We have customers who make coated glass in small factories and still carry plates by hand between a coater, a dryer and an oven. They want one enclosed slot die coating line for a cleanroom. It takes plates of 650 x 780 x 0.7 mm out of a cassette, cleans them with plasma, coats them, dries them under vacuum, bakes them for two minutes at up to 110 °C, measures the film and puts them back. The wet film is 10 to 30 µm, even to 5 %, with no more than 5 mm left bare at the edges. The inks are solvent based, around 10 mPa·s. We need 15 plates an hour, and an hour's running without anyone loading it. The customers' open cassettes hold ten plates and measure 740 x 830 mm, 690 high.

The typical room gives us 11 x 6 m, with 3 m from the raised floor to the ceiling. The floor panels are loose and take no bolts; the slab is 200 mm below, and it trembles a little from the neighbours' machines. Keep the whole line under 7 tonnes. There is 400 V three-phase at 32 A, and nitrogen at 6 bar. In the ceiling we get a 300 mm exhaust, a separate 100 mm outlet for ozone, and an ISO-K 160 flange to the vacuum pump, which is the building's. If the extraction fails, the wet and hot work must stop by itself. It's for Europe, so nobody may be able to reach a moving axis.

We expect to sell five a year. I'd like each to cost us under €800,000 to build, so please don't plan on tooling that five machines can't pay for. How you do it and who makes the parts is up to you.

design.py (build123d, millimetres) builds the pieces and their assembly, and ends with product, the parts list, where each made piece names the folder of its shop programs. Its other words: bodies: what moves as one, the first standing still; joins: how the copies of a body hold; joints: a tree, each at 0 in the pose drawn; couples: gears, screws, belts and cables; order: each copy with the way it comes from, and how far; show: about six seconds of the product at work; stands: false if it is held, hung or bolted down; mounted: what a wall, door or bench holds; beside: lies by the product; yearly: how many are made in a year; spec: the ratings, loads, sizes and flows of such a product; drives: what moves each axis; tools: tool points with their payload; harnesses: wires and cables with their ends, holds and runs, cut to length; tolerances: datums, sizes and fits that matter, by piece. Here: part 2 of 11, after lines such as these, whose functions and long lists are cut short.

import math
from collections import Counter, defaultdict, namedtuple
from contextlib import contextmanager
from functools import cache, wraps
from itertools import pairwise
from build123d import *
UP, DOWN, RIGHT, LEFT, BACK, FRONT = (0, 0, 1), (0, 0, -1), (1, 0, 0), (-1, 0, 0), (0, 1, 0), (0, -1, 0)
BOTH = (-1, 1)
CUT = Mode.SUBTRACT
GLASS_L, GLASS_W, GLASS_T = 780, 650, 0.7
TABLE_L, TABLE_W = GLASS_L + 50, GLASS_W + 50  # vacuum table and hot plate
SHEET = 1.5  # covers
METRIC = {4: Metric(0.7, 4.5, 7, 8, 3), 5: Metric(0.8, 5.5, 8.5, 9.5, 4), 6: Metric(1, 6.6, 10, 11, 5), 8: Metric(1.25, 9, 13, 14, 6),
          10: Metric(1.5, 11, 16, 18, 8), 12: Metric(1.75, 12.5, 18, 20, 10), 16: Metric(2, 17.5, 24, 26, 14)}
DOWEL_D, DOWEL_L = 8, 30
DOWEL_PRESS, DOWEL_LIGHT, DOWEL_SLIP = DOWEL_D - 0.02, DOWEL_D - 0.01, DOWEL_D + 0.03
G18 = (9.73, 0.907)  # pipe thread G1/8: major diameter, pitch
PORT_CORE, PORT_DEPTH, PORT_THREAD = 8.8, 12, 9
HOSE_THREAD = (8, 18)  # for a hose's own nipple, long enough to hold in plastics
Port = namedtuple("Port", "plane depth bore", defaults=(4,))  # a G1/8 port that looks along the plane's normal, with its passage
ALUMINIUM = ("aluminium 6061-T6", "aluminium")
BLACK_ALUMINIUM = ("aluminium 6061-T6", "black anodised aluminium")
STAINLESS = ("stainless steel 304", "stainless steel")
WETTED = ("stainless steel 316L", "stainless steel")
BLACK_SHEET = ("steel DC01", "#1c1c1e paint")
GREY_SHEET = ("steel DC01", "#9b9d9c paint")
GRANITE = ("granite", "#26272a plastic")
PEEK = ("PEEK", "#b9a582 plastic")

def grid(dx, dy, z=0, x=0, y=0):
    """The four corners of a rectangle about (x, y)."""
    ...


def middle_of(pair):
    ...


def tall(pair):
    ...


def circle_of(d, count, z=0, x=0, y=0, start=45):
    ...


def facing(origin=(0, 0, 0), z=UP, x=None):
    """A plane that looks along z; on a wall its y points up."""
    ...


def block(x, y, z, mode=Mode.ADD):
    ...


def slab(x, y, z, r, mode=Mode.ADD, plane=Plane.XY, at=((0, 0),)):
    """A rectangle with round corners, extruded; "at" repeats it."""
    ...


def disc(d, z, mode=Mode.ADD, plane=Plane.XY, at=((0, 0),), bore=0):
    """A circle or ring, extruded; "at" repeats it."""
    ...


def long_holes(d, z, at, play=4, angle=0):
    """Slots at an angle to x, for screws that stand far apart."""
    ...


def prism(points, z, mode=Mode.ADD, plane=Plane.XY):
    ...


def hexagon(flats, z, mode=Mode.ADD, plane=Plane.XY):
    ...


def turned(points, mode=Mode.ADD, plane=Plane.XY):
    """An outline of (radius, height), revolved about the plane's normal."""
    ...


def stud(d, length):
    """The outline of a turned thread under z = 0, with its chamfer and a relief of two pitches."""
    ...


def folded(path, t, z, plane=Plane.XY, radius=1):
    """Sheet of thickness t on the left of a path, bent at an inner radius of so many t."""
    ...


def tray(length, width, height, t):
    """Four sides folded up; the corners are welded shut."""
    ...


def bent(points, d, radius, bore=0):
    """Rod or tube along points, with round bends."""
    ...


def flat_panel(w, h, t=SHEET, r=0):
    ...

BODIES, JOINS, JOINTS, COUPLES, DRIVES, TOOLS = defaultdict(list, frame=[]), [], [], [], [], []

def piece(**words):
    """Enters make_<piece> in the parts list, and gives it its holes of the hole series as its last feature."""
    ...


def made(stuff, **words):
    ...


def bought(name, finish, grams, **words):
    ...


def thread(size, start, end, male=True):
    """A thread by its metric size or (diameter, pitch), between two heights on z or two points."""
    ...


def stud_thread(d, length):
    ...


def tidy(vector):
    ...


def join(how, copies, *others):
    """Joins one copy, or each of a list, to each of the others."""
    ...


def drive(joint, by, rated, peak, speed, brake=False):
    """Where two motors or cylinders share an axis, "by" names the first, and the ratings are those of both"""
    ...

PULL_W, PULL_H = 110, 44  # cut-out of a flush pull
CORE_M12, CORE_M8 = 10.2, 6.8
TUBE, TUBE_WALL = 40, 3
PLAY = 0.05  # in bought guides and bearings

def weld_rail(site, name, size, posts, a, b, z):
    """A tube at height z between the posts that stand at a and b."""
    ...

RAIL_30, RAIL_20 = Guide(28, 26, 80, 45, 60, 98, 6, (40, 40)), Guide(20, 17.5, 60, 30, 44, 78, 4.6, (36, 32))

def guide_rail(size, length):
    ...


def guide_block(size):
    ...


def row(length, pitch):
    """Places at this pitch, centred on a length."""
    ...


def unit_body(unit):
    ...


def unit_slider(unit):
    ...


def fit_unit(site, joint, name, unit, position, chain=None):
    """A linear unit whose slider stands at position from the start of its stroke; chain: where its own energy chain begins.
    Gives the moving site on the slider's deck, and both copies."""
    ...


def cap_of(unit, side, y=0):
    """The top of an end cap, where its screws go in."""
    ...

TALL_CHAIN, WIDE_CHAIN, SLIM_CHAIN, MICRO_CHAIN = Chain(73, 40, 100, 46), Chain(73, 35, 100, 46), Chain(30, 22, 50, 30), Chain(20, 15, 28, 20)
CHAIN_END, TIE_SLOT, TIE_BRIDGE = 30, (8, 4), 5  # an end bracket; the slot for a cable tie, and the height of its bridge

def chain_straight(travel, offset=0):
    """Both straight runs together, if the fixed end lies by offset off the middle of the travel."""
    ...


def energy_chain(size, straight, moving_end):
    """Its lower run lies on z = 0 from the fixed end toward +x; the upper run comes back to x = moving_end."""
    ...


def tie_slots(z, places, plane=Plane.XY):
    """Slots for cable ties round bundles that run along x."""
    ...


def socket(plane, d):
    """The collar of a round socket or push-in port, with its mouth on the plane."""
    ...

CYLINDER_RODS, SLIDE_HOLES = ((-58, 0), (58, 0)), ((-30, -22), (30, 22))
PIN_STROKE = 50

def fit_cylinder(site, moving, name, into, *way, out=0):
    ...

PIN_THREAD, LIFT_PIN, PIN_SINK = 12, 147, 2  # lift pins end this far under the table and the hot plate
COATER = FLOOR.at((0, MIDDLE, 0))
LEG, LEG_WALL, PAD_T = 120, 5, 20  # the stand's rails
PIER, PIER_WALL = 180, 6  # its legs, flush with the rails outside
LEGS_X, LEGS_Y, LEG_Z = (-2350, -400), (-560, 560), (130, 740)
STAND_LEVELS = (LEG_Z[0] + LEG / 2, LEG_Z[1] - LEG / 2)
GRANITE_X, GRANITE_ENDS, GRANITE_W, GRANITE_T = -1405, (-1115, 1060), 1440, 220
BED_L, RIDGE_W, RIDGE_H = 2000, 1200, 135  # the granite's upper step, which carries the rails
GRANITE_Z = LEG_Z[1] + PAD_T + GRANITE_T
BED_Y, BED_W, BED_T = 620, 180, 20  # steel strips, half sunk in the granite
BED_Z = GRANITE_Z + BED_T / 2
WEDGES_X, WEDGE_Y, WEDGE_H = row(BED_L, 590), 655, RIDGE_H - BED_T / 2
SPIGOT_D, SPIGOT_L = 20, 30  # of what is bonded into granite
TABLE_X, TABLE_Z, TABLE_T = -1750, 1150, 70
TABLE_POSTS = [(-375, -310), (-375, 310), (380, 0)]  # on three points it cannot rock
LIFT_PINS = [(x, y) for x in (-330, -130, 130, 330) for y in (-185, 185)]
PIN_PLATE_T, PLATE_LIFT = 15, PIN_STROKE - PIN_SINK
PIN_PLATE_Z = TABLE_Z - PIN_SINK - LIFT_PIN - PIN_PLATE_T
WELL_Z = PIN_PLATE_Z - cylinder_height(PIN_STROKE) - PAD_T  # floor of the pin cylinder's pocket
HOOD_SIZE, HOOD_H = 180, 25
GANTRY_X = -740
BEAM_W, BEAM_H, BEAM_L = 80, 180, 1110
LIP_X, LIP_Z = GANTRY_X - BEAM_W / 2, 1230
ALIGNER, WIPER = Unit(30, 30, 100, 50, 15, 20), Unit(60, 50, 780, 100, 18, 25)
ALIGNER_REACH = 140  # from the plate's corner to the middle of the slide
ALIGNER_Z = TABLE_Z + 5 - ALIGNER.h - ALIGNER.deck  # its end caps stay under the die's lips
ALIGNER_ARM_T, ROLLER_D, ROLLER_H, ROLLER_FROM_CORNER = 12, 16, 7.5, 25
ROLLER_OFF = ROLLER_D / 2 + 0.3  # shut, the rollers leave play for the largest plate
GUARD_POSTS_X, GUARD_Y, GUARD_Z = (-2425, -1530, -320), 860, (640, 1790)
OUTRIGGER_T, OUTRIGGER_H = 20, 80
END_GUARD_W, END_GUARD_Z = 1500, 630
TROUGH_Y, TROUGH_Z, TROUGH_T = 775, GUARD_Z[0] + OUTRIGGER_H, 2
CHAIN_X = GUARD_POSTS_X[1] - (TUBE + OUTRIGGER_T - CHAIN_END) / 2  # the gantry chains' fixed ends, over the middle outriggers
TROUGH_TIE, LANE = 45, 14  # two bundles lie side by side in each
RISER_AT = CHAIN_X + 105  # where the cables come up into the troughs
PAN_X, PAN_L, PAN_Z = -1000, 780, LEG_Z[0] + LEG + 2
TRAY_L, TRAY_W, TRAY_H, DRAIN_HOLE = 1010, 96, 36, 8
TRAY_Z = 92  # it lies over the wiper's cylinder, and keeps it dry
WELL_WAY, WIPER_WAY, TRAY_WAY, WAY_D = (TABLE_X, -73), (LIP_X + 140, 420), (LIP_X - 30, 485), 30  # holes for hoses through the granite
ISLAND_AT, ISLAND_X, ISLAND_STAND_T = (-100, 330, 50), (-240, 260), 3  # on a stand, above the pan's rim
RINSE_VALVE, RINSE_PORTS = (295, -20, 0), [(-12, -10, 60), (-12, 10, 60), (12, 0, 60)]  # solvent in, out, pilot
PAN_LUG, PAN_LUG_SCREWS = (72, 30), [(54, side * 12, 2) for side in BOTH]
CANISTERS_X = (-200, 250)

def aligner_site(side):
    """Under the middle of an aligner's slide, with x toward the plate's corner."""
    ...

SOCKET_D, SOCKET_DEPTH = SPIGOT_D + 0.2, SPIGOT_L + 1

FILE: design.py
def fit_stand():
    """Gives the granite, its two rail beds, the rail at the door's end, and the outriggers."""
    centre, inset, soles, arms = middle_of(LEGS_X), (PIER - LEG) / 2, {}, {}
    legs = {(x, y): (x - i * inset, y - j * inset) for i, x in zip(BOTH, LEGS_X) for j, y in zip(BOTH, LEGS_Y)}
    stand = dict(zip(legs, COATER.put_all("Stand leg", [(*place, LEG_Z[0]) for place in legs.values()])))
    for z in STAND_LEVELS:
        for y in LEGS_Y:
            stand[centre, y, z] = weld_rail(COATER, "Stand rail", 2 * PIER - LEG, stand, *((x, y) for x in LEGS_X), z)
        for x in LEGS_X:
            stand[x, 0, z] = weld_rail(COATER, "Stand cross rail", 2 * PIER - LEG, stand, *((x, y) for y in LEGS_Y), z)
    for corner, place in legs.items():
        soles[place] = COATER.put("Stand pad", (*place, LEG_Z[0]), DOWN, travel=50)
        join("weld", stand[corner], soles[place], COATER.put("Stand pad", (*place, LEG_Z[1])))
    pads = [f"Stand pad-{k}" for k in (2, 4, 6, 8)]
    for side, y in zip(BOTH, LEGS_Y):
        for x, hand, on in zip(GUARD_POSTS_X, (1, -1, -1), (stand[LEGS_X[0], y], stand[centre, y, STAND_LEVELS[1]], stand[LEGS_X[1], y])):
            middle = (y + side * (LEG / 2 + GUARD_Y + TUBE / 2)) / 2
            arms[x, side] = hand, COATER.put("Outrigger", (x + hand * TUBE / 2, middle, GUARD_Z[0] + OUTRIGGER_H / 2), (hand, 0, 0), (0, side, 0), way=(0, side, 0))
            join("weld", arms[x, side][1], on)
    join("weld", COATER.put("Earth stud", (RISER_AT - 100, LEGS_Y[1], LEG_Z[0] + LEG)), stand[centre, LEGS_Y[1], STAND_LEVELS[0]])
    for place, sole in soles.items():
        COATER.tap(sole, [(*place, LEG_Z[0] - PAD_T)], UP, 16, PAD_T)
        COATER.put("Isolator", (*place, LEG_Z[0] - PAD_T), x=(place[0] - centre, 0, 0), way=DOWN, travel=30)

    shelf = COATER.at((PAN_X, 0, PAN_Z))
    ends, stand_top = [shelf.at((side * PAN_L / 2, y, -2), x=(side, 0, 0)) for side, y in zip(BOTH, LEGS_Y)], shelf.at(ISLAND_AT)
    with shelf.group("tank pan", FRONT, 1400):
        pan, lugs, plinth = shelf.put("Tank pan", (0, 0, -2)), [end.put("Pan lug", way=RIGHT) for end in ends], stand_top.put("Island stand")
        join("weld", [*lugs, plinth], pan)
    for end, lug, y in zip(ends, lugs, LEGS_Y):
        end.screws("B5x10", PAN_LUG_SCREWS, UP, lug, stand[centre, y, STAND_LEVELS[0]], 2)
    for name, place in (*(("Canister", (x, -320, 0)) for x in CANISTERS_X), ("Trap tank", (40, -340, 0)), ("Waste can", (200, 0, 0))):
        join("rests", shelf.put(name, place), pan)
    stand_top.screws("M5x20", [(x - side * 12, 0, 10) for side, x in zip(BOTH, ISLAND_X)], UP, stand_top.put("Valve island"), plinth, 10)
    stand_top.studs("Rinse valve", [RINSE_VALVE], UP, plinth, 8, 8)

    granite = COATER.put("Granite base", (GRANITE_X, 0, GRANITE_Z))
    join("rests", granite, *pads)
    for side in BOTH:
        join("glue", COATER.put_all("Levelling wedge", [(GRANITE_X + x, side * WEDGE_Y, GRANITE_Z - RIDGE_H) for x in WEDGES_X], x=(side, 0, 0)), granite)
    beds = [COATER.put("Rail bed", (GRANITE_X, side * BED_Y, BED_Z - BED_T), x=(side, 0, 0)) for side in BOTH]
    join("glue", beds, granite)
    return granite, beds, stand[LEGS_X[1], 0, STAND_LEVELS[1]], arms


def fit_guard(end_rail, arms):
    """End guard and guard rails."""
    end = COATER.at((LEGS_X[1] + LEG / 2, 0, END_GUARD_Z))
    with end.group("end guard", RIGHT):
        strip, hood = end.put("End guard strip", (0, 0, 50), RIGHT), end.put("End guard hood")
        join("weld", end.put_all("End guard cheek", [(0, side * (END_GUARD_W + SHEET) / 2, 0) for side in BOTH]), strip, hood)
    end.screws("B6x12", [(3, side * 420, 50) for side in BOTH], RIGHT, strip, end_rail, 3)
    for side in BOTH:
        places = [(x, side * GUARD_Y) for x in GUARD_POSTS_X]
        with COATER.group(f"{'front' if side < 0 else 'back'} guard"):
            posts = {(x, y): COATER.put("Guard post", (x, y, GUARD_Z[0]), x=(arms[x, side][0], 0, 0)) for x, y in places}
            for name, a, b, z in (("Short guard rail", *places[:2], 1720), ("Long guard rail", *places[1:], 1720), ("Long guard rail", *places[1:], 1335)):
                weld_rail(COATER, name, TUBE, posts, a, b, z)
        for x, y in places:
            hand, arm = arms[x, side]
            COATER.screws("M10x30", [(x - hand * TUBE / 2, y, GUARD_Z[0] + OUTRIGGER_H / 2 + k * 22) for k in BOTH], (-hand, 0, 0), posts[x, y], arm, TUBE, TUBE - TUBE_WALL)


# ---------------------------------------------------------------- coater: table, pins, aligners and lip cleaner

LIP_LAND, NOSE_H, NOSE_ANGLE = 0.5, 30, 30
NOSE_SLOPE = math.tan(math.radians(NOSE_ANGLE))
NOSE = [(LIP_LAND, 0), (LIP_LAND + NOSE_H * NOSE_SLOPE, NOSE_H)]  # the die's nose, from the slit and the lip
WIPER_H, WIPER_GROOVE, GROOVE_FLOOR, BOW_H = 50, 25, 9, 80
WIPER_PAD, PAD_SIZE, PAD_GRIP = 3, (8, 44), 0.7  # the notch of the pad over the groove's floor; its thickness and width; its oversize
PAD_SEAT = (PAD_SIZE[0] - PAD_GRIP, PAD_SIZE[1] - PAD_GRIP, 4)  # its slot across the groove: width, length, depth under the floor
WIPER_SCREWS, BOW_SCREWS = [(0, side * 32) for side in BOTH], [(0, side * 15) for side in BOTH]
BOW_W, BOW_T, BOW_THROAT, KEY_HOLE = 40, 12, TRAY_W / 2 + 6, 12
JET_D, JET_Y, JET_SLOT = 3, 10, (7, 30)
TABLE_GROOVES, GROOVE_W, GROOVE_R, GROOVE_DEPTH = ((GLASS_L - 40, GLASS_W - 40), (460, 300), (120, 120)), 4, 10, 1
TABLE_LAND, REBATE = (GLASS_L - 2, GLASS_W - 2), 4  # the plate overhangs the lapped face, and the aligners' rollers reach below it
TABLE_BARS, TABLE_BAR = [(side * 230, -TABLE_T / 2) for side in BOTH], (20, 80)  # holes in both long sides for lifting pins
VACUUM_HOLES, VACUUM_HOLE, PIN_HOLE = circle_of(TABLE_GROOVES[-1][0], 4, start=0), 6, 10


def bonded_post(d, height, spigot=0):
    with BuildPart() as part:
        disc(SPIGOT_D, (-SPIGOT_L, height + spigot))
        if height:
            disc(d, (0, height))
        chamfer(part.edges().group_by(Axis.Z)[0], 1)
        if spigot:
            chamfer(part.edges().group_by(Axis.Z)[-1], 4)  # leads the table on
    return part.part


@made(STAINLESS)
def make_table_post():
    return bonded_post(50, TABLE_Z - TABLE_T - GRANITE_Z, SPIGOT_L)


@made(STAINLESS)
def make_aligner_post():
    return bonded_post(30, ALIGNER_Z - GRANITE_Z)


@made(STAINLESS)
def make_granite_insert():
    return bonded_post(SPIGOT_D, 0)


@made(GRANITE)
def make_vacuum_table():
    with BuildPart() as part:
        block(TABLE_L, TABLE_W, (-TABLE_T, -REBATE))
        block(*TABLE_LAND, (-REBATE, 0))
        with BuildSketch():
            for length, width in TABLE_GROOVES:
                RectangleRounded(length + GROOVE_W, width + GROOVE_W, GROOVE_R + GROOVE_W / 2)
                RectangleRounded(length - GROOVE_W, width - GROOVE_W, GROOVE_R - GROOVE_W / 2, mode=CUT)
            Rectangle(GROOVE_W, TABLE_GROOVES[0][1])
        extrude(amount=-GROOVE_DEPTH, mode=CUT)
        disc(VACUUM_HOLE, (-TABLE_T, 0), CUT, at=VACUUM_HOLES)
        disc(PIN_HOLE, (-TABLE_T, 0), CUT, at=LIFT_PINS)
        disc(SOCKET_D, (-TABLE_T, SOCKET_DEPTH - TABLE_T), CUT, at=TABLE_POSTS)
        for side in BOTH:
            disc(TABLE_BAR[0], (side * TABLE_W / 2, side * (TABLE_W / 2 - TABLE_BAR[1])), CUT, Plane.XZ, TABLE_BARS)
    return part.part


def cut_port(port):
    for d, depth in ((G18[0], PORT_THREAD), (PORT_CORE, PORT_DEPTH), (port.bore, port.depth)):
        disc(d, (-depth, 0), CUT, port.plane)


def port_thread(port):
    return thread(G18, tidy(port.plane.origin), tidy(port.plane.offset(-PORT_THREAD).origin), male=False)


HOOD_PORT = Port(facing((0, -HOOD_SIZE / 2, -HOOD_H / 2), FRONT), 16, PORT_CORE)
LINE_D, FITTING_H, LINE_SEAT = 6.35, 22, 10  # liquid line; its fittings
VENT_H, VENT_PILOT = FITTING_H + 30, facing((-13, 0, FITTING_H + 20), LEFT)


@made(ALUMINIUM, threads=[port_thread(HOOD_PORT)])
def make_table_hood():
    with BuildPart() as part:
        slab(HOOD_SIZE, HOOD_SIZE, (-HOOD_H, 0), 10)
        slab(HOOD_SIZE - 30, HOOD_SIZE - 30, (6 - HOOD_H, 0), 12, CUT)
        cut_port(HOOD_PORT)
    return part.part


def fitting():
    disc(G18[0], (-7, 0))
    hexagon(13, (0, 7))
    disc(10, (7, 10))
    hexagon(13, (10, FITTING_H))
    disc(4, (-7, FITTING_H), CUT)
    disc(LINE_D, (FITTING_H - LINE_SEAT, FITTING_H), CUT)


@bought("compression fitting G1/8 x 6.35 with captive PTFE seal, 316", "stainless steel", 25, threads=[thread(G18, 0, -7)])
def make_line_fitting():
    with BuildPart() as part:
        fitting()
    return part.part


@bought("air operated vent valve G1/8 x 6.35 with captive PTFE seal, PFA", "#e9e7de plastic", 45, threads=[thread(G18, 0, -7)])
def make_vent_valve():
    with BuildPart() as part:
        fitting()
        disc(15, (FITTING_H, VENT_H), bore=LINE_D)
        disc(8, (-7, 0), plane=VENT_PILOT)
    return part.part


def fit_port(site, name, port, x=None):
    return site.put(name, port.plane.origin, tidy(port.plane.z_dir), x, travel=30)


@made(ALUMINIUM)
def make_pin_plate():
    with BuildPart() as part:
        slab(690, 550, (0, PIN_PLATE_T), 15)
        slab(150, 190, (0, PIN_PLATE_T), 20, CUT, at=grid(460, 260))
        slab(200, 160, (0, PIN_PLATE_T), 20, CUT, at=[(0, side * 145) for side in BOTH])
    return part.part


ALIGNER_SLIDE = "rodless air cylinder 16 x 100 with guide, adjustable end stops and reed switches"
ROLLERS = [(ALIGNER_REACH - ALIGNER.stroke / 2 + (ROLLER_FROM_CORNER - ROLLER_OFF) / math.sqrt(2), side * (ROLLER_FROM_CORNER + ROLLER_OFF) / math.sqrt(2), 0) for side in BOTH]


@bought(ALIGNER_SLIDE, "aluminium", 380)
def make_aligner_body():
    with BuildPart() as part:
        unit_body(ALIGNER)
    return part.part


@bought(ALIGNER_SLIDE, "#303236 paint", 110)
def make_aligner_slider():
    with BuildPart() as part:
        unit_slider(ALIGNER)
    return part.part


@made(ALUMINIUM)
def make_aligner_arm():
    half = [(-22, 16, 4), (70, 16, 12), (90, 34, 5), (113, 34, 5)]
    with BuildPart() as part:
        prism(half + [(x, -y, r) for x, y, r in half[::-1]], (0, ALIGNER_ARM_T))
    return part.part


@made(PEEK, threads=[stud_thread(5, PIN_THREAD)])
def make_aligner_roller():
    with BuildPart() as part:
        turned([*stud(5, PIN_THREAD), (ROLLER_D / 2, 0), (ROLLER_D / 2, ROLLER_H), (0, ROLLER_H)])
    return part.part


WIPER_SLIDE = "rodless air cylinder 25 x 780 with guide, sealing band, reed switches and energy chain"
WIPER_CHAIN = (0, 62, 4)  # its fixed end
WIPER_CHAIN_TOP = WIPER_CHAIN[2] + 2 * MICRO_CHAIN.radius + MICRO_CHAIN.h


@bought(WIPER_SLIDE, "aluminium", 4200)
def make_wiper_body():
    with BuildPart() as part:
        unit_body(WIPER)
        block((-30, WIPER.stroke / 2 + 50), (WIPER.w / 2, WIPER_CHAIN[1] + 14), (2, WIPER_CHAIN[2]))  # the chain's shelf
        tie_slots((2, WIPER_CHAIN[2]), [(-15, WIPER_CHAIN[1] + side * 8) for side in BOTH])
    return part.part


@bought(WIPER_SLIDE, "#303236 paint", 500)
def make_wiper_slider():
    with BuildPart() as part:
        unit_slider(WIPER)
        block((-25, CHAIN_END), (40, 44), (WIPER.h, WIPER_CHAIN_TOP + 2))  # the chain's driver
        block((-25, CHAIN_END), (44, WIPER_CHAIN[1] + 14), (WIPER_CHAIN_TOP, WIPER_CHAIN_TOP + 2))
        tie_slots((WIPER_CHAIN_TOP, WIPER_CHAIN_TOP + 2), [(-15, WIPER_CHAIN[1] + side * 8) for side in BOTH])
    return part.part


@bought(WIPER_SLIDE, "#18181a plastic", 80)
def make_wiper_chain():
    return energy_chain(MICRO_CHAIN, chain_straight(WIPER.stroke), -WIPER.stroke / 2)


@made(STAINLESS)
def make_drip_tray():
    with BuildPart() as part:
        tray(TRAY_L, TRAY_W, TRAY_H, SHEET)
        disc(DRAIN_HOLE, (0, SHEET), CUT, at=[(-TRAY_WAY[1], TRAY_WAY[0] - LIP_X)])
    return part.part


@made(ALUMINIUM)
def make_wiper_bow():
    """Carries the block round the side of the tray."""
    low, high, back = BOW_T, BOW_H - BOW_T, -BOW_THROAT - BOW_T
    with BuildPart() as part:
        prism([(38, 0), (38, low), (-BOW_THROAT, low, 7), (-BOW_THROAT, high, 7), (40, high), (40, BOW_H), (back, BOW_H, 10), (back, 0, 10)], BOW_W, plane=Plane.YZ)
    return part.part


def groove_outline():
    """The cleaner's flat-bottomed V, which clears the nose when the lips touch the pad."""
    half = [(GROOVE_FLOOR / 2, WIPER_H - WIPER_GROOVE), (GROOVE_FLOOR / 2 + NOSE_SLOPE * WIPER_GROOVE, WIPER_H)]
    return half + [(-y, z) for y, z in half[::-1]]


WIPER_PORTS = [Port(facing((x, 40, 12), BACK), 54, CORE_M8) for x in (-14, 14)]  # solvent and gas; each feeds a jet in both flanks
JETS = [(port.plane.origin.X, side * JET_Y, port.plane.origin.Z) for port in WIPER_PORTS for side in BOTH]


@made(PEEK)
def make_wiper_block():
    with BuildPart() as part:
        block(50, 80, (0, WIPER_H))
        prism(groove_outline(), 50, CUT, Plane.YZ)
        slab(*PAD_SEAT[:2], (-PAD_SEAT[2], WIPER_GROOVE), 3.3, CUT, Plane.XY.offset(WIPER_H - WIPER_GROOVE))
        disc(JET_D, (JETS[0][2], WIPER_H), CUT, at=JETS)
        slab(*JET_SLOT, (WIPER_H - WIPER_GROOVE, WIPER_H), 3, CUT, at=[(x, 0) for x, _, _ in JETS[::2]])
    return part.part


@made(("rubber FFKM", "black rubber"))
def make_wiper_pad():
    """A squeegee between the solvent and the gas jets: its notch is the die's nose, so it bears on the lips and both flanks."""
    half = [(LIP_LAND + SHIM_T, WIPER_PAD), (LIP_LAND + SHIM_T + (WIPER_GROOVE - WIPER_PAD) * NOSE_SLOPE, WIPER_GROOVE), (PAD_SIZE[1] / 2, WIPER_GROOVE), (PAD_SIZE[1] / 2, -PAD_SEAT[2])]
    with BuildPart() as part:
        prism(half + [(-y, z) for y, z in half[::-1]], PAD_SIZE[0], plane=Plane.YZ)
    return part.part


def fit_table(granite):
    table = COATER.at((TABLE_X, 0, 0))
    well = table.put("Well plate", (0, 0, WELL_Z))
    pins = table.joint("pins", "slide", (0, 0, PIN_PLATE_Z), UP, (0, PIN_STROKE)).at((0, 0, PIN_PLATE_Z))
    cylinder = fit_cylinder(table.at((0, 0, WELL_Z + PAD_T)), pins, "Short", well)
    drive("pins", cylinder, 1500, 1870, 50)
    plate = pins.put("Pin plate")
    pins.screws("M6x20", [(*p, PIN_PLATE_T) for p in SLIDE_HOLES], UP, plate, cylinder[1], PIN_PLATE_T, 7)
    posts = table.put_all("Table post", [(x, y, GRANITE_Z) for x, y in TABLE_POSTS])
    with table.group("table"):
        top, under = table.put("Vacuum table", (0, 0, TABLE_Z)), table.at((0, 0, TABLE_Z - TABLE_T))
        join("glue", under.put("Table hood", way=DOWN), top)
        fit_port(under, "Line fitting", HOOD_PORT)
    join("glue", [well, *posts], granite)
    join("rests", top, *posts)  # it lifts off their spigots, to reach the pin lift
    pins.studs("Lift pin", [(*p, PIN_PLATE_T) for p in LIFT_PINS], UP, plate, 5, PIN_THREAD, LIFT_PIN + 20)  # in and out through the seated table
    TOOLS.append({"on": plate, "at": table.point((0, 0, TABLE_Z)), "payload_kg": 1.5})

    for k, side in enumerate(BOTH):
        site = aligner_site(side)
        posts = site.put_all("Aligner post", [(cap_of(ALIGNER, end)[0], 0, 0) for end in BOTH])
        join("glue", posts, granite)
        site = site.at((0, 0, ALIGNER_Z - GRANITE_Z))
        deck, slide = fit_unit(site, f"aligner {k + 1}", "Aligner", ALIGNER, 0)
        drive(deck.body, slide, 95, 120, 100)
        for end, post in zip(BOTH, posts):
            site.screws("M5x20", [cap_of(ALIGNER, end)], UP, slide[0], post, cap_of(ALIGNER, end)[2], 27.5)
        with deck.group(f"aligner arm {k + 1}"):
            arm = deck.put("Aligner arm")
            deck.studs("Aligner roller", ROLLERS, DOWN, arm, 5, PIN_THREAD)
        deck.screws("M5x20", [(end * 12, 0, ALIGNER_ARM_T) for end in BOTH], UP, arm, slide[1], ALIGNER_ARM_T)

    site = COATER.at((LIP_X, 0, GRANITE_Z), x=FRONT)
    inserts = site.put_all("Granite insert", [(cap_of(WIPER, end)[0], 0, 0) for end in BOTH])
    join("glue", inserts, granite)
    deck, slide = fit_unit(site, "wiper", "Wiper", WIPER, 0, [WIPER_CHAIN])
    drive("wiper", slide, 230, 290, 200)
    for end, insert in zip(BOTH, inserts):
        site.screws("M8x70", [cap_of(WIPER, end)], UP, slide[0], insert, cap_of(WIPER, end)[2], 2.5)
    bow = deck.put("Wiper bow")
    for place in BOW_SCREWS:
        deck.hole(bow, (*place, BOW_H), DOWN, KEY_HOLE, BOW_T)
        deck.hole(bow, (*place, 0), UP, METRIC[6].clear, BOW_T)
    deck.screws("M6x20", [(*place, BOW_T) for place in BOW_SCREWS], UP, bow, slide[1], BOW_T, travel=BOW_H + 20)
    ends = [site.at((cap_of(WIPER, end)[0] + end * WIPER.cap / 2, 0, TRAY_Z), (end, 0, 0), DOWN) for end in BOTH]
    with site.group("drip tray", BACK, 150, then=(0, 0, 300)):
        pan, feet = site.put("Drip tray", (0, 0, TRAY_Z)), [end.put("Pan lug", way=RIGHT) for end in ends]
        join("weld", feet, pan)
    for end, foot in zip(ends, feet):
        end.screws("B5x10", PAN_LUG_SCREWS, UP, foot, slide[0], 2)
    head = deck.at((0, 0, BOW_H))
    wiper = head.put("Wiper block")
    head.screws("M6x30", [(*place, WIPER_H) for place in WIPER_SCREWS], UP, wiper, bow, WIPER_H, 30)
    join("press", head.put("Wiper pad", (0, 0, WIPER_H - WIPER_GROOVE)), wiper)
    for port in WIPER_PORTS:
        head.hole(wiper, port.plane.origin, FRONT, port.bore, port.depth, *HOSE_THREAD)


# ---------------------------------------------------------------- coater: gantry

TRAVEL = (-1440, 110)
RAIL_Y, RAIL_L, BLOCK_SPAN = 560, 1880, 230
MAGNET_Y, MAGNET_T = (638, BED_Y + BED_W / 2), 29  # a U on its side, open toward the rail
MAGNET_SPINE, MAGNET_GAP, MAGNET_PITCH, AIR_GAP = 18, (10, 19), 230, 1
MAGNET_SCREWS = [(x, MAGNET_Y[1] - MAGNET_SPINE / 2, MAGNET_T - 8) for x in row(RAIL_L, MAGNET_PITCH)]
COIL_L, COIL_Y = 240, (615, MAGNET_Y[0] - AIR_GAP)  # the coil's head; its screws lie clear of the column's foot
SCALE_Y = 604
RAIL_EDGE, RAIL_EDGE_H = RAIL_Y - RAIL_30.w / 2 - BED_Y, 4  # the shoulder on its bed that a rail is pushed against
BUFFER_D, BUFFER_STUD = 50, (16, 18)
SADDLE_L, SADDLE_Y, SADDLE_T = 340, (515, 725), 30
SADDLE_Z = BED_Z + RAIL_30.top
COLUMN_Y, COLUMN_T, COLUMN_FOOT = 665, 60, 25
COLUMN_Z = (SADDLE_Z + SADDLE_T, 1780)
DIE_L, DIE_H, DIE_T, SHIM_T = 700, 120, 50, 0.1
BEAM_Z = LIP_Z + DIE_H
TIE_HOLE, TIE_DEPTH = 8, 50
BEAM_TIES = [(BEAM_W / 2 - 10, y, BEAM_H) for y in (-415, 90, 415)]  # for cable ties
COLUMN_W, COLUMN_TIE, TIE_NOTCH, TIE_NOTCH_R = 220, 475, (40, 20, 5), 7
COLUMN_TIES = [(side * (COLUMN_W / 2 - 10), COLUMN_TIE) for side in BOTH]
NUT_SEAT, BEARING_SEAT, SERVO_SEAT = (28.1, 36), 36.05, 50.05
LEAST_GAP = 0.016
DIE_LIFT = (TABLE_Z + GLASS_T + LEAST_GAP - LIP_Z, 20)
LIFT_RAILS_X, LIFT_RAIL_L, LIFT_RAIL_Z = (-80, 80), 220, 1395
SHOE_FACE = COLUMN_Y - RAIL_20.top
SHOE_W, SHOE_WING, SHOE_T, SCREW_WAY = 90, 216, 20, 20
SHOE_FLANGE = (20, 130)  # above the beam's underside
LEDGE_Y, LEDGE_T = (470, BEAM_L / 2), 30
BEAM_SEAT_Y, BEAM_SEAT_W, BEAM_SEAT_T = LEDGE_Y[0] + 25, 24, 5
STOP_D, STOP_L, STOP_THROW = 36, 48, 1.5  # the lower stop halts the lips half the least gap over the glass, the upper keeps the blocks on their rails
STOPS_Z = (BEAM_Z - BEAM_SEAT_T - LEDGE_T + DIE_LIFT[0] - LEAST_GAP / 2 - STOP_D / 2, BEAM_Z + BEAM_H + DIE_LIFT[1] + 0.5 + STOP_D / 2)
SCREW_Y, SCREW_LEAD = 592, 5
HEAD_T, STOOL_H, STOOL_RECESS, SERVO_FLANGE = 20, 90, (54.05, 30), 8
SERVO_HOLES, BEARING_HOLES, NUT_HOLES = 70, 44, 38  # servo 60, FK 12, ball nut 16
STOOL_HOLE = 8  # for the servo's long screws, drilled from both ends
COVER_W, COVER_DEPTH, COVER_Z = 360, 310, (1260, 1855)
COVER_PULLS_AT, COVER_SLOT = [(-205, z) for z in (140, 385)], ((-60, -30), (110, 440))  # flush pulls in its sides; the sight slot
SKIRT_H, SKIRT_OUT, SKIRT_IN, SKIRT_STEP = 295, 103, 205, 185  # the lower cover: round the cable arm, and back over the saddle
MANIFOLD_Z, MANIFOLD_R = 56, 10
COAT_L, COAT_W = GLASS_L - 6, GLASS_W - 6  # the film keeps off the plate's edges
DIE_BOLTS = [(y, z) for z in (80, 106) for y in range(-300, 301, 120)]
DOWELS = [(side * 335, 93) for side in BOTH]
DOWEL_DEPTH = 18
DIE_LUG_D, DIE_LUG_L, DIE_LUG_STUD, DIE_LUG_AT = 20, 50, (10, 18), (28, 75)  # one in each end of each die body
DOWEL_SLOT = (12, DOWEL_SLIP, 3.2)  # length, width and corners: the second dowel sets only the height
DIE_INLET, DIE_VALVE_L, DIE_VALVE_PILOT = Port(facing((-DIE_T, 0, MANIFOLD_Z), LEFT), DIE_T), 44, facing((0, 52, 20), BACK)
CROWN_Z, DIE_VENT_X, DIE_VENT_Y, CROWN_HOLE = MANIFOLD_Z + MANIFOLD_R, -16, COAT_W / 2 - 8, (6, 20)  # a hole from the manifold's crown to each vent: diameter, depth
DIE_VENTS = [Port(facing((DIE_VENT_X, side * DIE_VENT_Y, DIE_H)), DIE_H - CROWN_Z, 5) for side in (1, -1)]  # ink from the middle sweeps the air to both ends
STAND_OFF, GAP_SENSOR = 40, (50, 70, 20)  # the lips lie in the middle of the sensors' range
PUMP_Y, FILTER_Y, DEAERATOR_Y = -150, 150, 350  # on the beam
PUMP_H = FILTER_BOWL = 150
PUMP_PORTS, FILTER_PORTS = 30, 18
DEAERATOR_H, DEAERATOR_LID = 110, 14
DEAERATOR_Z, DEAERATOR_STUD = 12, (10, 27)  # it is turned to meet its tubes, and locked by a nut
DEAERATOR_FLAT, DEAERATOR_SUMP = ((-30, -25), 40, (0, 30)), (16, 12)  # the outlet's seat; diameter and floor of the bore under the cone
DEAERATOR_OUT = Port(facing((-25, 0, 16), LEFT), 25)
DEAERATOR_IN, DEAERATOR_VENT = (Port(facing((0, side * 13, DEAERATOR_LID)), DEAERATOR_LID) for side in BOTH)
CHAIN_TOP = TROUGH_Z + TROUGH_T + 2 * WIDE_CHAIN.radius + WIDE_CHAIN.h
CARRIER_W, CARRIER_H, CARRIER_T, CARRIER_TIE = 200, COVER_Z[0] - 4 - CHAIN_TOP, 3, 140
CARRIER_END = CHAIN_END + 2 * CARRIER_T - CARRIER_W / 2  # the chain's moving end, from the gantry's middle
FOOT_TIE = CARRIER_END + 14
GANTRY_STRAIGHT = chain_straight(tall(TRAVEL), GANTRY_X + middle_of(TRAVEL) + CARRIER_END - CHAIN_X)
SERVO_SOCKET, CABLE_WAY = facing((46, 0, 90), RIGHT), (152, SCREW_Y)
LINEAR_MOTOR = "ironless linear motor, 300 N, 230 V 600 W, with U-channel magnet track"  # the coil neither pulls on its track nor cogs
BALL_SCREW = "ground ball screw 16 x 5 with flange nut"
SERVO = "servo motor 60, 230 V 400 W, 1.27 N m, with brake and absolute encoder"


@bought("profile rail guide 30 with square blocks", "steel", 8400)
def make_gantry_rail():
    return guide_rail(RAIL_30, RAIL_L)


@bought("profile rail guide 30 with square blocks", "steel", 880)
def make_gantry_block():
    return guide_block(RAIL_30)


@bought("profile rail guide 20 with square block", "steel", 490)
def make_lift_rail():
    return guide_rail(RAIL_20, LIFT_RAIL_L)


@bought("profile rail guide 20 with square block", "steel", 300)
def make_lift_block():
    return guide_block(RAIL_20)

@bought(LINEAR_MOTOR, "#2c2d30 paint", 22000)
def make_magnet_track():
    with BuildPart() as part:
        block(RAIL_L, MAGNET_Y, (0, MAGNET_T))
        block(RAIL_L, (MAGNET_Y[0], MAGNET_Y[1] - MAGNET_SPINE), MAGNET_GAP, CUT)
        for d, z in ((METRIC[6].clear, 0), (METRIC[6].bore, MAGNET_SCREWS[0][2])):
            long_holes(d, (z, MAGNET_T), MAGNET_SCREWS)
    return part.part


@bought(LINEAR_MOTOR, "#18181a plastic", 1300)
def make_motor_coil():
    with BuildPart() as part:
        slab(COIL_L, COIL_Y, (4, RAIL_30.top), 2)
        block(COIL_L - 4, (COIL_Y[1], MAGNET_Y[1] - MAGNET_SPINE - 2), (MAGNET_GAP[0] + AIR_GAP, MAGNET_GAP[1] - AIR_GAP))
    return part.part


@bought("steel tape scale 20 um, self-adhesive", "brass", 40)
def make_scale_tape():
    return flat_panel(RAIL_L - 200, 8, 0.4)


@bought("absolute read head for tape scale, 5 V 1 W", "#303236 paint", 60)
def make_read_head():
    with BuildPart() as part:
        slab(50, 18, (1.2, RAIL_30.top), 2)
    return part.part


@bought("stop post 30 with urethane sleeve 50, stud M16", "#303236 paint", 520, threads=[thread(BUFFER_STUD[0], 0, -BUFFER_STUD[1])])
def make_end_buffer():
    with BuildPart() as part:
        disc(BUFFER_STUD[0], (-BUFFER_STUD[1], 0))
        disc(30, (0, RAIL_30.top))
        hexagon(30, (RAIL_30.h + 2, RAIL_30.top))
        disc(BUFFER_D, (RAIL_30.top, RAIL_30.top + SADDLE_T))
    return part.part


@made(BLACK_ALUMINIUM)
def make_saddle():
    with BuildPart() as part:
        slab(SADDLE_L, (SADDLE_Y[0] - RAIL_Y, SADDLE_Y[1] - RAIL_Y), (0, SADDLE_T), 6)
    return part.part


@made(ALUMINIUM)
def make_gantry_column():
    half = [(SADDLE_L / 2, 0), (SADDLE_L / 2, COLUMN_FOOT), (COLUMN_W / 2, COLUMN_FOOT, 12), (COLUMN_W / 2, 490), (45, COLUMN_Z[1] - COLUMN_Z[0])]
    with BuildPart() as part:
        prism(half + [(-x, *rest) for x, *rest in half[::-1]], (-COLUMN_T, 0), plane=Plane.XZ)
        slab(80, (270, 470), (-COLUMN_T, 0), 20, CUT, Plane.XZ)
        disc(TIE_HOLE, (-COLUMN_T, 0), CUT, Plane.XZ, COLUMN_TIES)
        slab(*TIE_NOTCH[:2], (-COLUMN_T, TIE_NOTCH[2] - COLUMN_T), TIE_NOTCH_R, CUT, Plane.XZ, COLUMN_TIES)
    return part.part


@made(ALUMINIUM)
def make_beam_shoe():
    under = -BEAM_SEAT_T - LEDGE_T
    with BuildPart() as part:
        prism([(y - SCREW_Y, z) for y, z in ((LEDGE_Y[0], under), (SHOE_FACE, under), (SHOE_FACE, BEAM_H), (LEDGE_Y[1] + 1, BEAM_H), (LEDGE_Y[1] + 1, -BEAM_SEAT_T), (LEDGE_Y[0], -BEAM_SEAT_T))], SHOE_W, plane=Plane.YZ)
        block(SHOE_WING, (SHOE_FACE - SCREW_Y - SHOE_T, SHOE_FACE - SCREW_Y), SHOE_FLANGE)
        disc(NUT_SEAT[0], (BEAM_H - NUT_SEAT[1], BEAM_H), CUT)  # nut housing 16
        disc(SCREW_WAY, (under, BEAM_H), CUT)
    return part.part


@made(STAINLESS)
def make_beam_seat():
    """A narrow steel strip under each end of the beam: it does not creep, and lets the beam be levelled."""
    return flat_panel(BEAM_W, BEAM_SEAT_W, BEAM_SEAT_T, 3)


@made(STAINLESS)
def make_die_stop():
    """An eccentric, clamped by its screw. The lower one is turned up against the shoe with the lips gauged over the glass."""
    with BuildPart() as part:
        turned([(0, 0), (STOP_D / 2 - 1, 0), (STOP_D / 2, 1), (STOP_D / 2, STOP_L - 1), (STOP_D / 2 - 1, STOP_L), (0, STOP_L)])
    return part.part


@made(BLACK_ALUMINIUM)
def make_die_beam():
    with BuildPart() as part:
        block(BEAM_W, BEAM_L, (0, BEAM_H))
        for side in BOTH:
            slab(140, (40, BEAM_H - 40), (side * 10, side * BEAM_W / 2), 20, CUT, Plane.YZ, [(y, 0) for y in (-370, -150, 150, 370)])
        disc(TIE_HOLE, (BEAM_H - TIE_DEPTH, BEAM_H), CUT, at=BEAM_TIES)
    return part.part


@made(ALUMINIUM)
def make_column_head():
    with BuildPart() as part:
        slab(90, (-40, COLUMN_Y + COLUMN_T - SCREW_Y), (0, HEAD_T), 5)
        disc(BEARING_SEAT, (0, HEAD_T), CUT)  # FK 12 mount
    return part.part


@made(ALUMINIUM)
def make_motor_stool():
    with BuildPart() as part:
        slab(70, 70, (0, STOOL_H), 5)
        disc(STOOL_RECESS[0], (0, STOOL_RECESS[1]), CUT)  # centres it on the bearing unit's flange
        disc(STOOL_HOLE, (0, STOOL_H), CUT, at=circle_of(SERVO_HOLES, 4))
        disc(SERVO_SEAT, (0, STOOL_H), CUT)  # servo 60 input
        slab(28, (24, 80), 70, 8, CUT, Plane.YZ)  # to the coupling's screws
    return part.part


@bought("precision lock nut M12 x 1", "blackened steel", 15, threads=[thread((12, 1), 0, 8, male=False)])
def make_lock_nut():
    with BuildPart() as part:
        slab(19, 19, (0, 8), 5)
        disc(12, (0, 8), CUT)
    return part.part


@bought(BALL_SCREW, "steel", 650, threads=[thread((12, 1), 10, 19)])
def make_lift_screw():
    with BuildPart() as part:
        turned([(0, -400), (8, -400), (8, -17), (6, -17), (6, 19), (5, 19), (5, 34), (0, 34)])  # screw end 12
    return part.part


@bought(BALL_SCREW, "steel", 200)
def make_lift_nut():
    with BuildPart() as part:
        disc(48, (0, 10))
        block(48, 40, (0, 10), Mode.INTERSECT)
        disc(28, (-32, 0))
        disc(16 + 2 * PLAY, (-32, 10), CUT)
    return part.part


@bought("support unit FK 12 with a pair of angular contact bearings", "blackened steel", 250)
def make_screw_bearing():
    with BuildPart() as part:
        disc(54, (0, 10))
        block(44, 44, (0, 10), Mode.INTERSECT)
        disc(36, (PLAY - 17, 0))
        disc(12 + PLAY, (-17, 10), CUT)
    return part.part


@bought("bellows coupling 34 x 57 with clamp hubs 10 and 14", "aluminium", 90)
def make_coupling():
    with BuildPart() as part:
        turned([(5, 0), (17, 0), (17, 16), (14, 16), (14, 40), (17, 40), (17, 57), (7, 57), (7, 16), (5, 16)])
    return part.part


@bought(SERVO, "#1c1c1e paint", 1500)
def make_servo_case():
    with BuildPart() as part:
        slab(60, 60, (0, 120), 4)
        slab(22, 22, (SERVO_FLANGE, 120), 5, CUT, at=grid(60, 60))
        disc(50, (-3, 0))
        block((30, SERVO_SOCKET.origin.X), 24, (70, 110))  # one socket for power, brake and encoder
        turned([(0, 60), (15, 60), (15, 10), (7 + PLAY, 10), (7 + PLAY, -3), (0, -3)], CUT)
    return part.part


@bought(SERVO, "steel", 300)
def make_servo_rotor():
    with BuildPart() as part:
        turned([(0, -30), (7, -30), (7, 10 + PLAY), (14.5, 10 + PLAY), (14.5, 60 - PLAY), (0, 60 - PLAY)])
    return part.part


@made(GREY_SHEET)
def make_tower_cover():
    w, h = COVER_W / 2 - SHEET, tall(COVER_Z)
    with BuildPart() as part:
        folded([(-w, -COVER_DEPTH), (-w, 0), (w, 0), (w, -COVER_DEPTH)], SHEET, (0, h - SHEET))
        folded([(-COVER_DEPTH, h), (0, h), (0, h - 4 * SHEET)], SHEET, 2 * (w - SHEET) - 1, Plane.YZ)
        slab(76, (-COVER_DEPTH - 10, SCREW_Y + 38 - SADDLE_Y[1]), (h, h + SHEET), 6, CUT)
        slab(30, (-COVER_DEPTH - 20, CABLE_WAY[1] + 15 - SADDLE_Y[1]), (h, h + SHEET), 12, CUT, at=[(-CABLE_WAY[0], 0)])  # for the servo's cable
        slab(PULL_W, PULL_H, COVER_W + 2, 2, CUT, Plane.YZ, COVER_PULLS_AT)
        slab(*COVER_SLOT, (-SHEET, 0), 12, CUT, Plane.XZ)
    return part.part


@made(GREY_SHEET)
def make_tower_skirt():
    """It hangs under the tower cover; its sides step up over the magnet track and the buffers."""
    w, y = COVER_W / 2 - SHEET, SKIRT_OUT
    with BuildPart() as part:
        folded([(-w, -SKIRT_IN), (-w, y), (w, y), (w, -SKIRT_IN)], SHEET, (-SKIRT_H, 0))
        folded([(SHEET + 0.5, SHEET), (y, SHEET), (y, -3 * SHEET)], SHEET, 2 * (w - SHEET) - 1, Plane.YZ)
        slab((-SKIRT_IN - 20, 2), (-SKIRT_H - 20, -SKIRT_STEP), COVER_W + 2, 10, CUT, Plane.YZ)
        slab(110, 6, (-y - SHEET, -y), 2.5, CUT, Plane.XZ, [(side * 75, z - SKIRT_H / 2) for side in BOTH for z in row(100, 25)])  # vents
    return part.part


@made(BLACK_SHEET)
def make_carrier_arm():
    """A channel for the cables; the chain hangs under its foot."""
    w, t = CARRIER_W / 2, CARRIER_T
    lanes = [TROUGH_Y - SADDLE_Y[1] + 2 * k * LANE for k in (-1, 0, 1)]
    with BuildPart() as part:
        folded([(-w, 80), (-w, 0), (w, 0), (w, 80)], t, (3 * t, CARRIER_H))
        folded([(0, 4 * t), (0, 0), (92, 0)], t, CARRIER_W - 4 * t, Plane.YZ)
        slab(76, (16, 100), (0, t), 10, CUT)
        tie_slots((0, t), [(side * FOOT_TIE, y) for side in BOTH for y in lanes])
        slab((16, 72), (170, 285), CARRIER_W, 12, CUT, Plane.YZ)
        slab(*TIE_SLOT[::-1], CARRIER_W, 1.5, CUT, Plane.YZ, [(y, CARRIER_TIE) for y in lanes[:2]])
    return part.part


@bought("cleanroom energy chain 57 x 25, radius 100, with end brackets, a set of two", "#18181a plastic", 2200, material="PA6")
def make_gantry_chain():
    chain = energy_chain(WIDE_CHAIN, GANTRY_STRAIGHT, CHAIN_X - GANTRY_X - CARRIER_END)
    with BuildPart() as part:
        with GridLocations(0, 2 * TROUGH_Y, 1, 2):
            add(chain)
    return part.part


def die_outline(side):
    return [(side * x, z) for x, z in ((0, 0), *NOSE, (DIE_T, 45), (DIE_T, DIE_H), (0, DIE_H))]


@made(("stainless steel 17-4PH", "polished stainless steel"))
def make_fixed_die_body():
    with BuildPart() as part:
        prism(die_outline(1), DIE_L, plane=Plane.XZ)
        disc(DOWEL_D - 0.01, (0, DOWEL_DEPTH), CUT, Plane.YZ, DOWELS)
    return part.part


@made(("stainless steel 17-4PH", "polished stainless steel"), threads=[port_thread(port) for port in (DIE_INLET, *DIE_VENTS)])
def make_manifold_die_body():
    with BuildPart() as part:
        prism(die_outline(-1), DIE_L, plane=Plane.XZ)
        with BuildSketch(Plane.XY.offset(MANIFOLD_Z)):
            SlotOverall(COAT_W, 2 * MANIFOLD_R, rotation=90)
            split(bisect_by=Plane.YZ)
        revolve(axis=Axis((0, 0, MANIFOLD_Z), BACK), mode=CUT)
        for port in (DIE_INLET, *DIE_VENTS):
            cut_port(port)
        disc(CROWN_HOLE[0], (-CROWN_HOLE[1], 0), CUT, Plane.YZ, [(side * DIE_VENT_Y, CROWN_Z) for side in BOTH])
        disc(DOWEL_SLOT[1], (-DOWEL_DEPTH, 0), CUT, Plane.YZ, DOWELS[:1])
        slab(*DOWEL_SLOT[:2], (-DOWEL_DEPTH, 0), DOWEL_SLOT[2], CUT, Plane.YZ, DOWELS[1:])
    return part.part


@made(STAINLESS, threads=[stud_thread(*DIE_LUG_STUD)])
def make_die_lug():
    """On its four lugs the lift sets the die into the changing cradle before its screws are undone; they also take slings."""
    with BuildPart() as part:
        turned([*stud(*DIE_LUG_STUD), (DIE_LUG_D / 2, 0), (DIE_LUG_D / 2, DIE_LUG_L - 1), (DIE_LUG_D / 2 - 1, DIE_LUG_L), (0, DIE_LUG_L)])
    return part.part


@made(("stainless spring steel 301", "stainless steel"))
def make_die_shim():
    with BuildPart() as part:
        block((-SHIM_T, 0), DIE_L, (0, DIE_H))
        block((-SHIM_T, 0), COAT_W, (0, CROWN_Z), CUT)
        disc(DOWEL_D + 0.2, (-SHIM_T, 0), CUT, Plane.YZ, DOWELS)
    return part.part


@piece(bought="ISO2338 8x30", finish="stainless steel")
def make_dowel():
    with BuildPart() as part:
        disc(DOWEL_D, (0, DOWEL_L))
    return part.part


@bought("tube diaphragm dosing pump 20 mL with stepper motor, valves and pressure sensor, 24 V 40 W", "#d5d6d2 paint", 4200)
def make_dosing_pump():
    with BuildPart() as part:
        block(BEAM_W, 170, (0, 8))
        slab(BEAM_W - 4, 130, (8, PUMP_H - 20), 8)
        disc(18, (PUMP_H - 20, PUMP_H), at=[(0, side * PUMP_PORTS) for side in BOTH], bore=4)
        disc(LINE_D, (PUMP_H - LINE_SEAT, PUMP_H), CUT, at=[(0, side * PUMP_PORTS) for side in BOTH])
        slab(56, (40, 96), (BEAM_W / 2 - 2, 110), 6, plane=Plane.YZ)  # stepper
    return part.part


@bought("capsule filter 0.2 um in its holder, PFA", "#e9e7de plastic", 450)
def make_ink_filter():
    with BuildPart() as part:
        block(BEAM_W, 110, (0, 8))
        turned([(0, 8), (35, 8), (35, FILTER_BOWL - 20, 6), (0, FILTER_BOWL - 20)])
        disc(16, (FILTER_BOWL - 20, FILTER_BOWL), at=[(0, side * FILTER_PORTS) for side in BOTH], bore=4)
        disc(LINE_D, (FILTER_BOWL - LINE_SEAT, FILTER_BOWL), CUT, at=[(0, side * FILTER_PORTS) for side in BOTH])
    return part.part


@made(WETTED, threads=[stud_thread(*DEAERATOR_STUD), port_thread(DEAERATOR_OUT)])
def make_deaerator_cup():
    with BuildPart() as part:
        turned([*stud(*DEAERATOR_STUD), (28, 0), (28, DEAERATOR_H), (23, DEAERATOR_H), (23, DEAERATOR_H - 20), (DEAERATOR_SUMP[0] / 2, DEAERATOR_H - 50), (0, DEAERATOR_H - 50)])
        disc(DEAERATOR_SUMP[0], (DEAERATOR_SUMP[1], DEAERATOR_H), CUT)
        block(*DEAERATOR_FLAT, CUT)
        cut_port(DEAERATOR_OUT)
    return part.part


@made(WETTED, threads=[port_thread(DEAERATOR_IN), port_thread(DEAERATOR_VENT)])
def make_deaerator_lid():
    with BuildPart() as part:
        disc(56, (0, DEAERATOR_LID))
        cut_port(DEAERATOR_IN)
        cut_port(DEAERATOR_VENT)
    return part.part


def liquid_line(points):
    with BuildPart() as part:
        bent(points, LINE_D, LINE_BEND, LINE_D - 2 * LINE_WALL)
    return part.part


SEATED = FITTING_H - LINE_SEAT  # from a port to the end of its tube
LINE_BEND, LINE_WALL, LOOP_Z, LOOP_X = 20, 1, 205, -172


def loop(start, end):
    """Over the top from one upright port to another, each as (y, z)."""
    return [(0, *start), (0, start[0], LOOP_Z), (0, end[0], LOOP_Z), (0, *end)]


# The tubes' corners, from the middle of the beam's top
PUMP_LINE = loop((PUMP_Y + PUMP_PORTS, PUMP_H - LINE_SEAT), (FILTER_Y - FILTER_PORTS, FILTER_BOWL - LINE_SEAT))
FILTER_LINE = loop((FILTER_Y + FILTER_PORTS, FILTER_BOWL - LINE_SEAT), (DEAERATOR_Y + DEAERATOR_IN.plane.origin.Y, DEAERATOR_Z + DEAERATOR_H + DEAERATOR_LID + SEATED))
OUTLET, INLET_Z = DEAERATOR_OUT.plane.origin + (0, 0, DEAERATOR_Z), MANIFOLD_Z - DIE_H - BEAM_H
DIE_LINE = [(OUTLET.X - SEATED, DEAERATOR_Y, OUTLET.Z), (LOOP_X, DEAERATOR_Y, OUTLET.Z), (LOOP_X, 0, INLET_Z), (-BEAM_W / 2 - SHIM_T - DIE_T - DIE_VALVE_L + LINE_SEAT, 0, INLET_Z)]


@made(WETTED)
def make_pump_line():
    return liquid_line(PUMP_LINE)


@made(WETTED)
def make_filter_line():
    return liquid_line(FILTER_LINE)


@made(WETTED)
def make_die_line():
    return liquid_line(DIE_LINE)


@bought("air operated shut-off and suck-back valve, normally shut, swivel G1/8 x 6.35 with captive PTFE seal, 316", "stainless steel", 160, threads=[thread(G18, 0, -7)])
def make_die_valve():
    with BuildPart() as part:
        disc(G18[0], (-7, 0))
        hexagon(13, (0, DIE_VALVE_L))
        slab(26, (-13, 44), (7, 33), 3)
        socket(DIE_VALVE_PILOT, 8)
        disc(4, (-7, DIE_VALVE_L), CUT)
        disc(LINE_D, (DIE_VALVE_L - LINE_SEAT, DIE_VALVE_L), CUT)
    return part.part


@bought("laser displacement sensor, 40 mm stand-off, range 2.5 each way, 24 V 2 W", "#23262b plastic", 120)
def make_gap_sensor():
    with BuildPart() as part:
        slab(*GAP_SENSOR[:2], (0, GAP_SENSOR[2]), 3)
    return part.part


def fit_die_stop(tower, column, z):
    face = tower.at((0, COLUMN_Y, z), FRONT)
    face.screws("M12x60", [(STOP_THROW, 0, STOP_L)], UP, face.put("Die stop"), column, STOP_L, 13)


def fit_tower(side, gantry, bed):
    """One side of the gantry, up to the beam's shoe; the site's y points outward. Gives its site, column, shoe and linear motor."""
    fixed, tower = COATER.at((GRANITE_X, 0, BED_Z), x=(side, 0, 0)), gantry.at(x=(side, 0, 0))
    rail, track = fixed.put("Gantry rail", (0, RAIL_Y, 0)), fixed.put("Magnet track")
    fixed.screws("M8x25", [(x, RAIL_Y, RAIL_30.h) for x in row(RAIL_L, RAIL_30.pitch)], UP, rail, bed, RAIL_30.h, 12)
    fixed.tap(bed, [(x, RAIL_Y, 0) for x in row(RAIL_L, RAIL_30.pitch)], DOWN, 8, BED_T)  # right through
    fixed.screws("M6x30", MAGNET_SCREWS, UP, [], bed, MAGNET_SCREWS[0][2], travel=45)
    join("glue", fixed.put("Scale tape", (0, SCALE_Y, 0)), bed)
    blocks = [tower.put("Gantry block", (end * BLOCK_SPAN / 2, RAIL_Y, BED_Z), way=(end, 0, 0), travel=RAIL_L) for end in BOTH]
    top = SADDLE_Z + SADDLE_T
    with tower.group(f"{'front' if side < 0 else 'back'} saddle", (side, 0, 0), 600):  # the coil slides into the track's end
        saddle, coil, reader = tower.put("Saddle", (0, RAIL_Y, SADDLE_Z)), tower.put("Motor coil", (0, 0, BED_Z), way=DOWN), tower.put("Read head", (0, SCALE_Y, BED_Z), way=DOWN)
        tower.screws("M6x30", [(x, middle_of(COIL_Y), top) for x in row(COIL_L, 70)], UP, saddle, coil, SADDLE_T, 9)
        tower.screws("M5x20", [(end * 15, SCALE_Y, top) for end in BOTH], UP, saddle, reader, SADDLE_T, 19)
    for end, runner in zip(BOTH, blocks):
        tower.screws("M8x25", grid(*RAIL_30.holes, top, end * BLOCK_SPAN / 2, RAIL_Y), UP, saddle, runner, SADDLE_T, 14)
    fixed.studs("End buffer", [(end * (tall(TRAVEL) + SADDLE_L + BUFFER_D) / 2, RAIL_Y + 5, 0) for end in BOTH], UP, bed, *BUFFER_STUD)
    dowels = [(end * 158, COLUMN_Y + 12, top) for end in BOTH]
    tower.dowels(dowels, saddle, SADDLE_T)
    column = tower.put("Gantry column", (0, COLUMN_Y, top))
    tower.dowel_holes(dowels, column, COLUMN_FOOT)
    tower.screws("M12x60", [(end * 146, COLUMN_Y + COLUMN_T / 2, top + COLUMN_FOOT) for end in BOTH], UP, column, saddle, COLUMN_FOOT)
    fit_die_stop(tower, column, STOPS_Z[0])
    lift, runners = tower.at(body="die lift"), []
    for x in LIFT_RAILS_X:
        face = tower.at((x, COLUMN_Y, LIFT_RAIL_Z), FRONT, UP)
        face.screws("M5x20", [(z, 0, RAIL_20.h) for z in row(LIFT_RAIL_L, RAIL_20.pitch)], UP, face.put("Lift rail"), column, RAIL_20.h, 8.5)
        face = lift.at((x, COLUMN_Y, BEAM_Z + sum(SHOE_FLANGE) / 2), FRONT, UP)
        runners.append((face, face.put("Lift block", way=RIGHT)))
    shoe = lift.put("Beam shoe", (0, SCREW_Y, BEAM_Z))
    for face, runner in runners:
        face.screws("M5x20", grid(*RAIL_20.holes, RAIL_20.top + SHOE_T), UP, shoe, runner, SHOE_T, 6)
    fit_die_stop(tower, column, STOPS_Z[1])
    return tower, column, shoe, [track, coil]
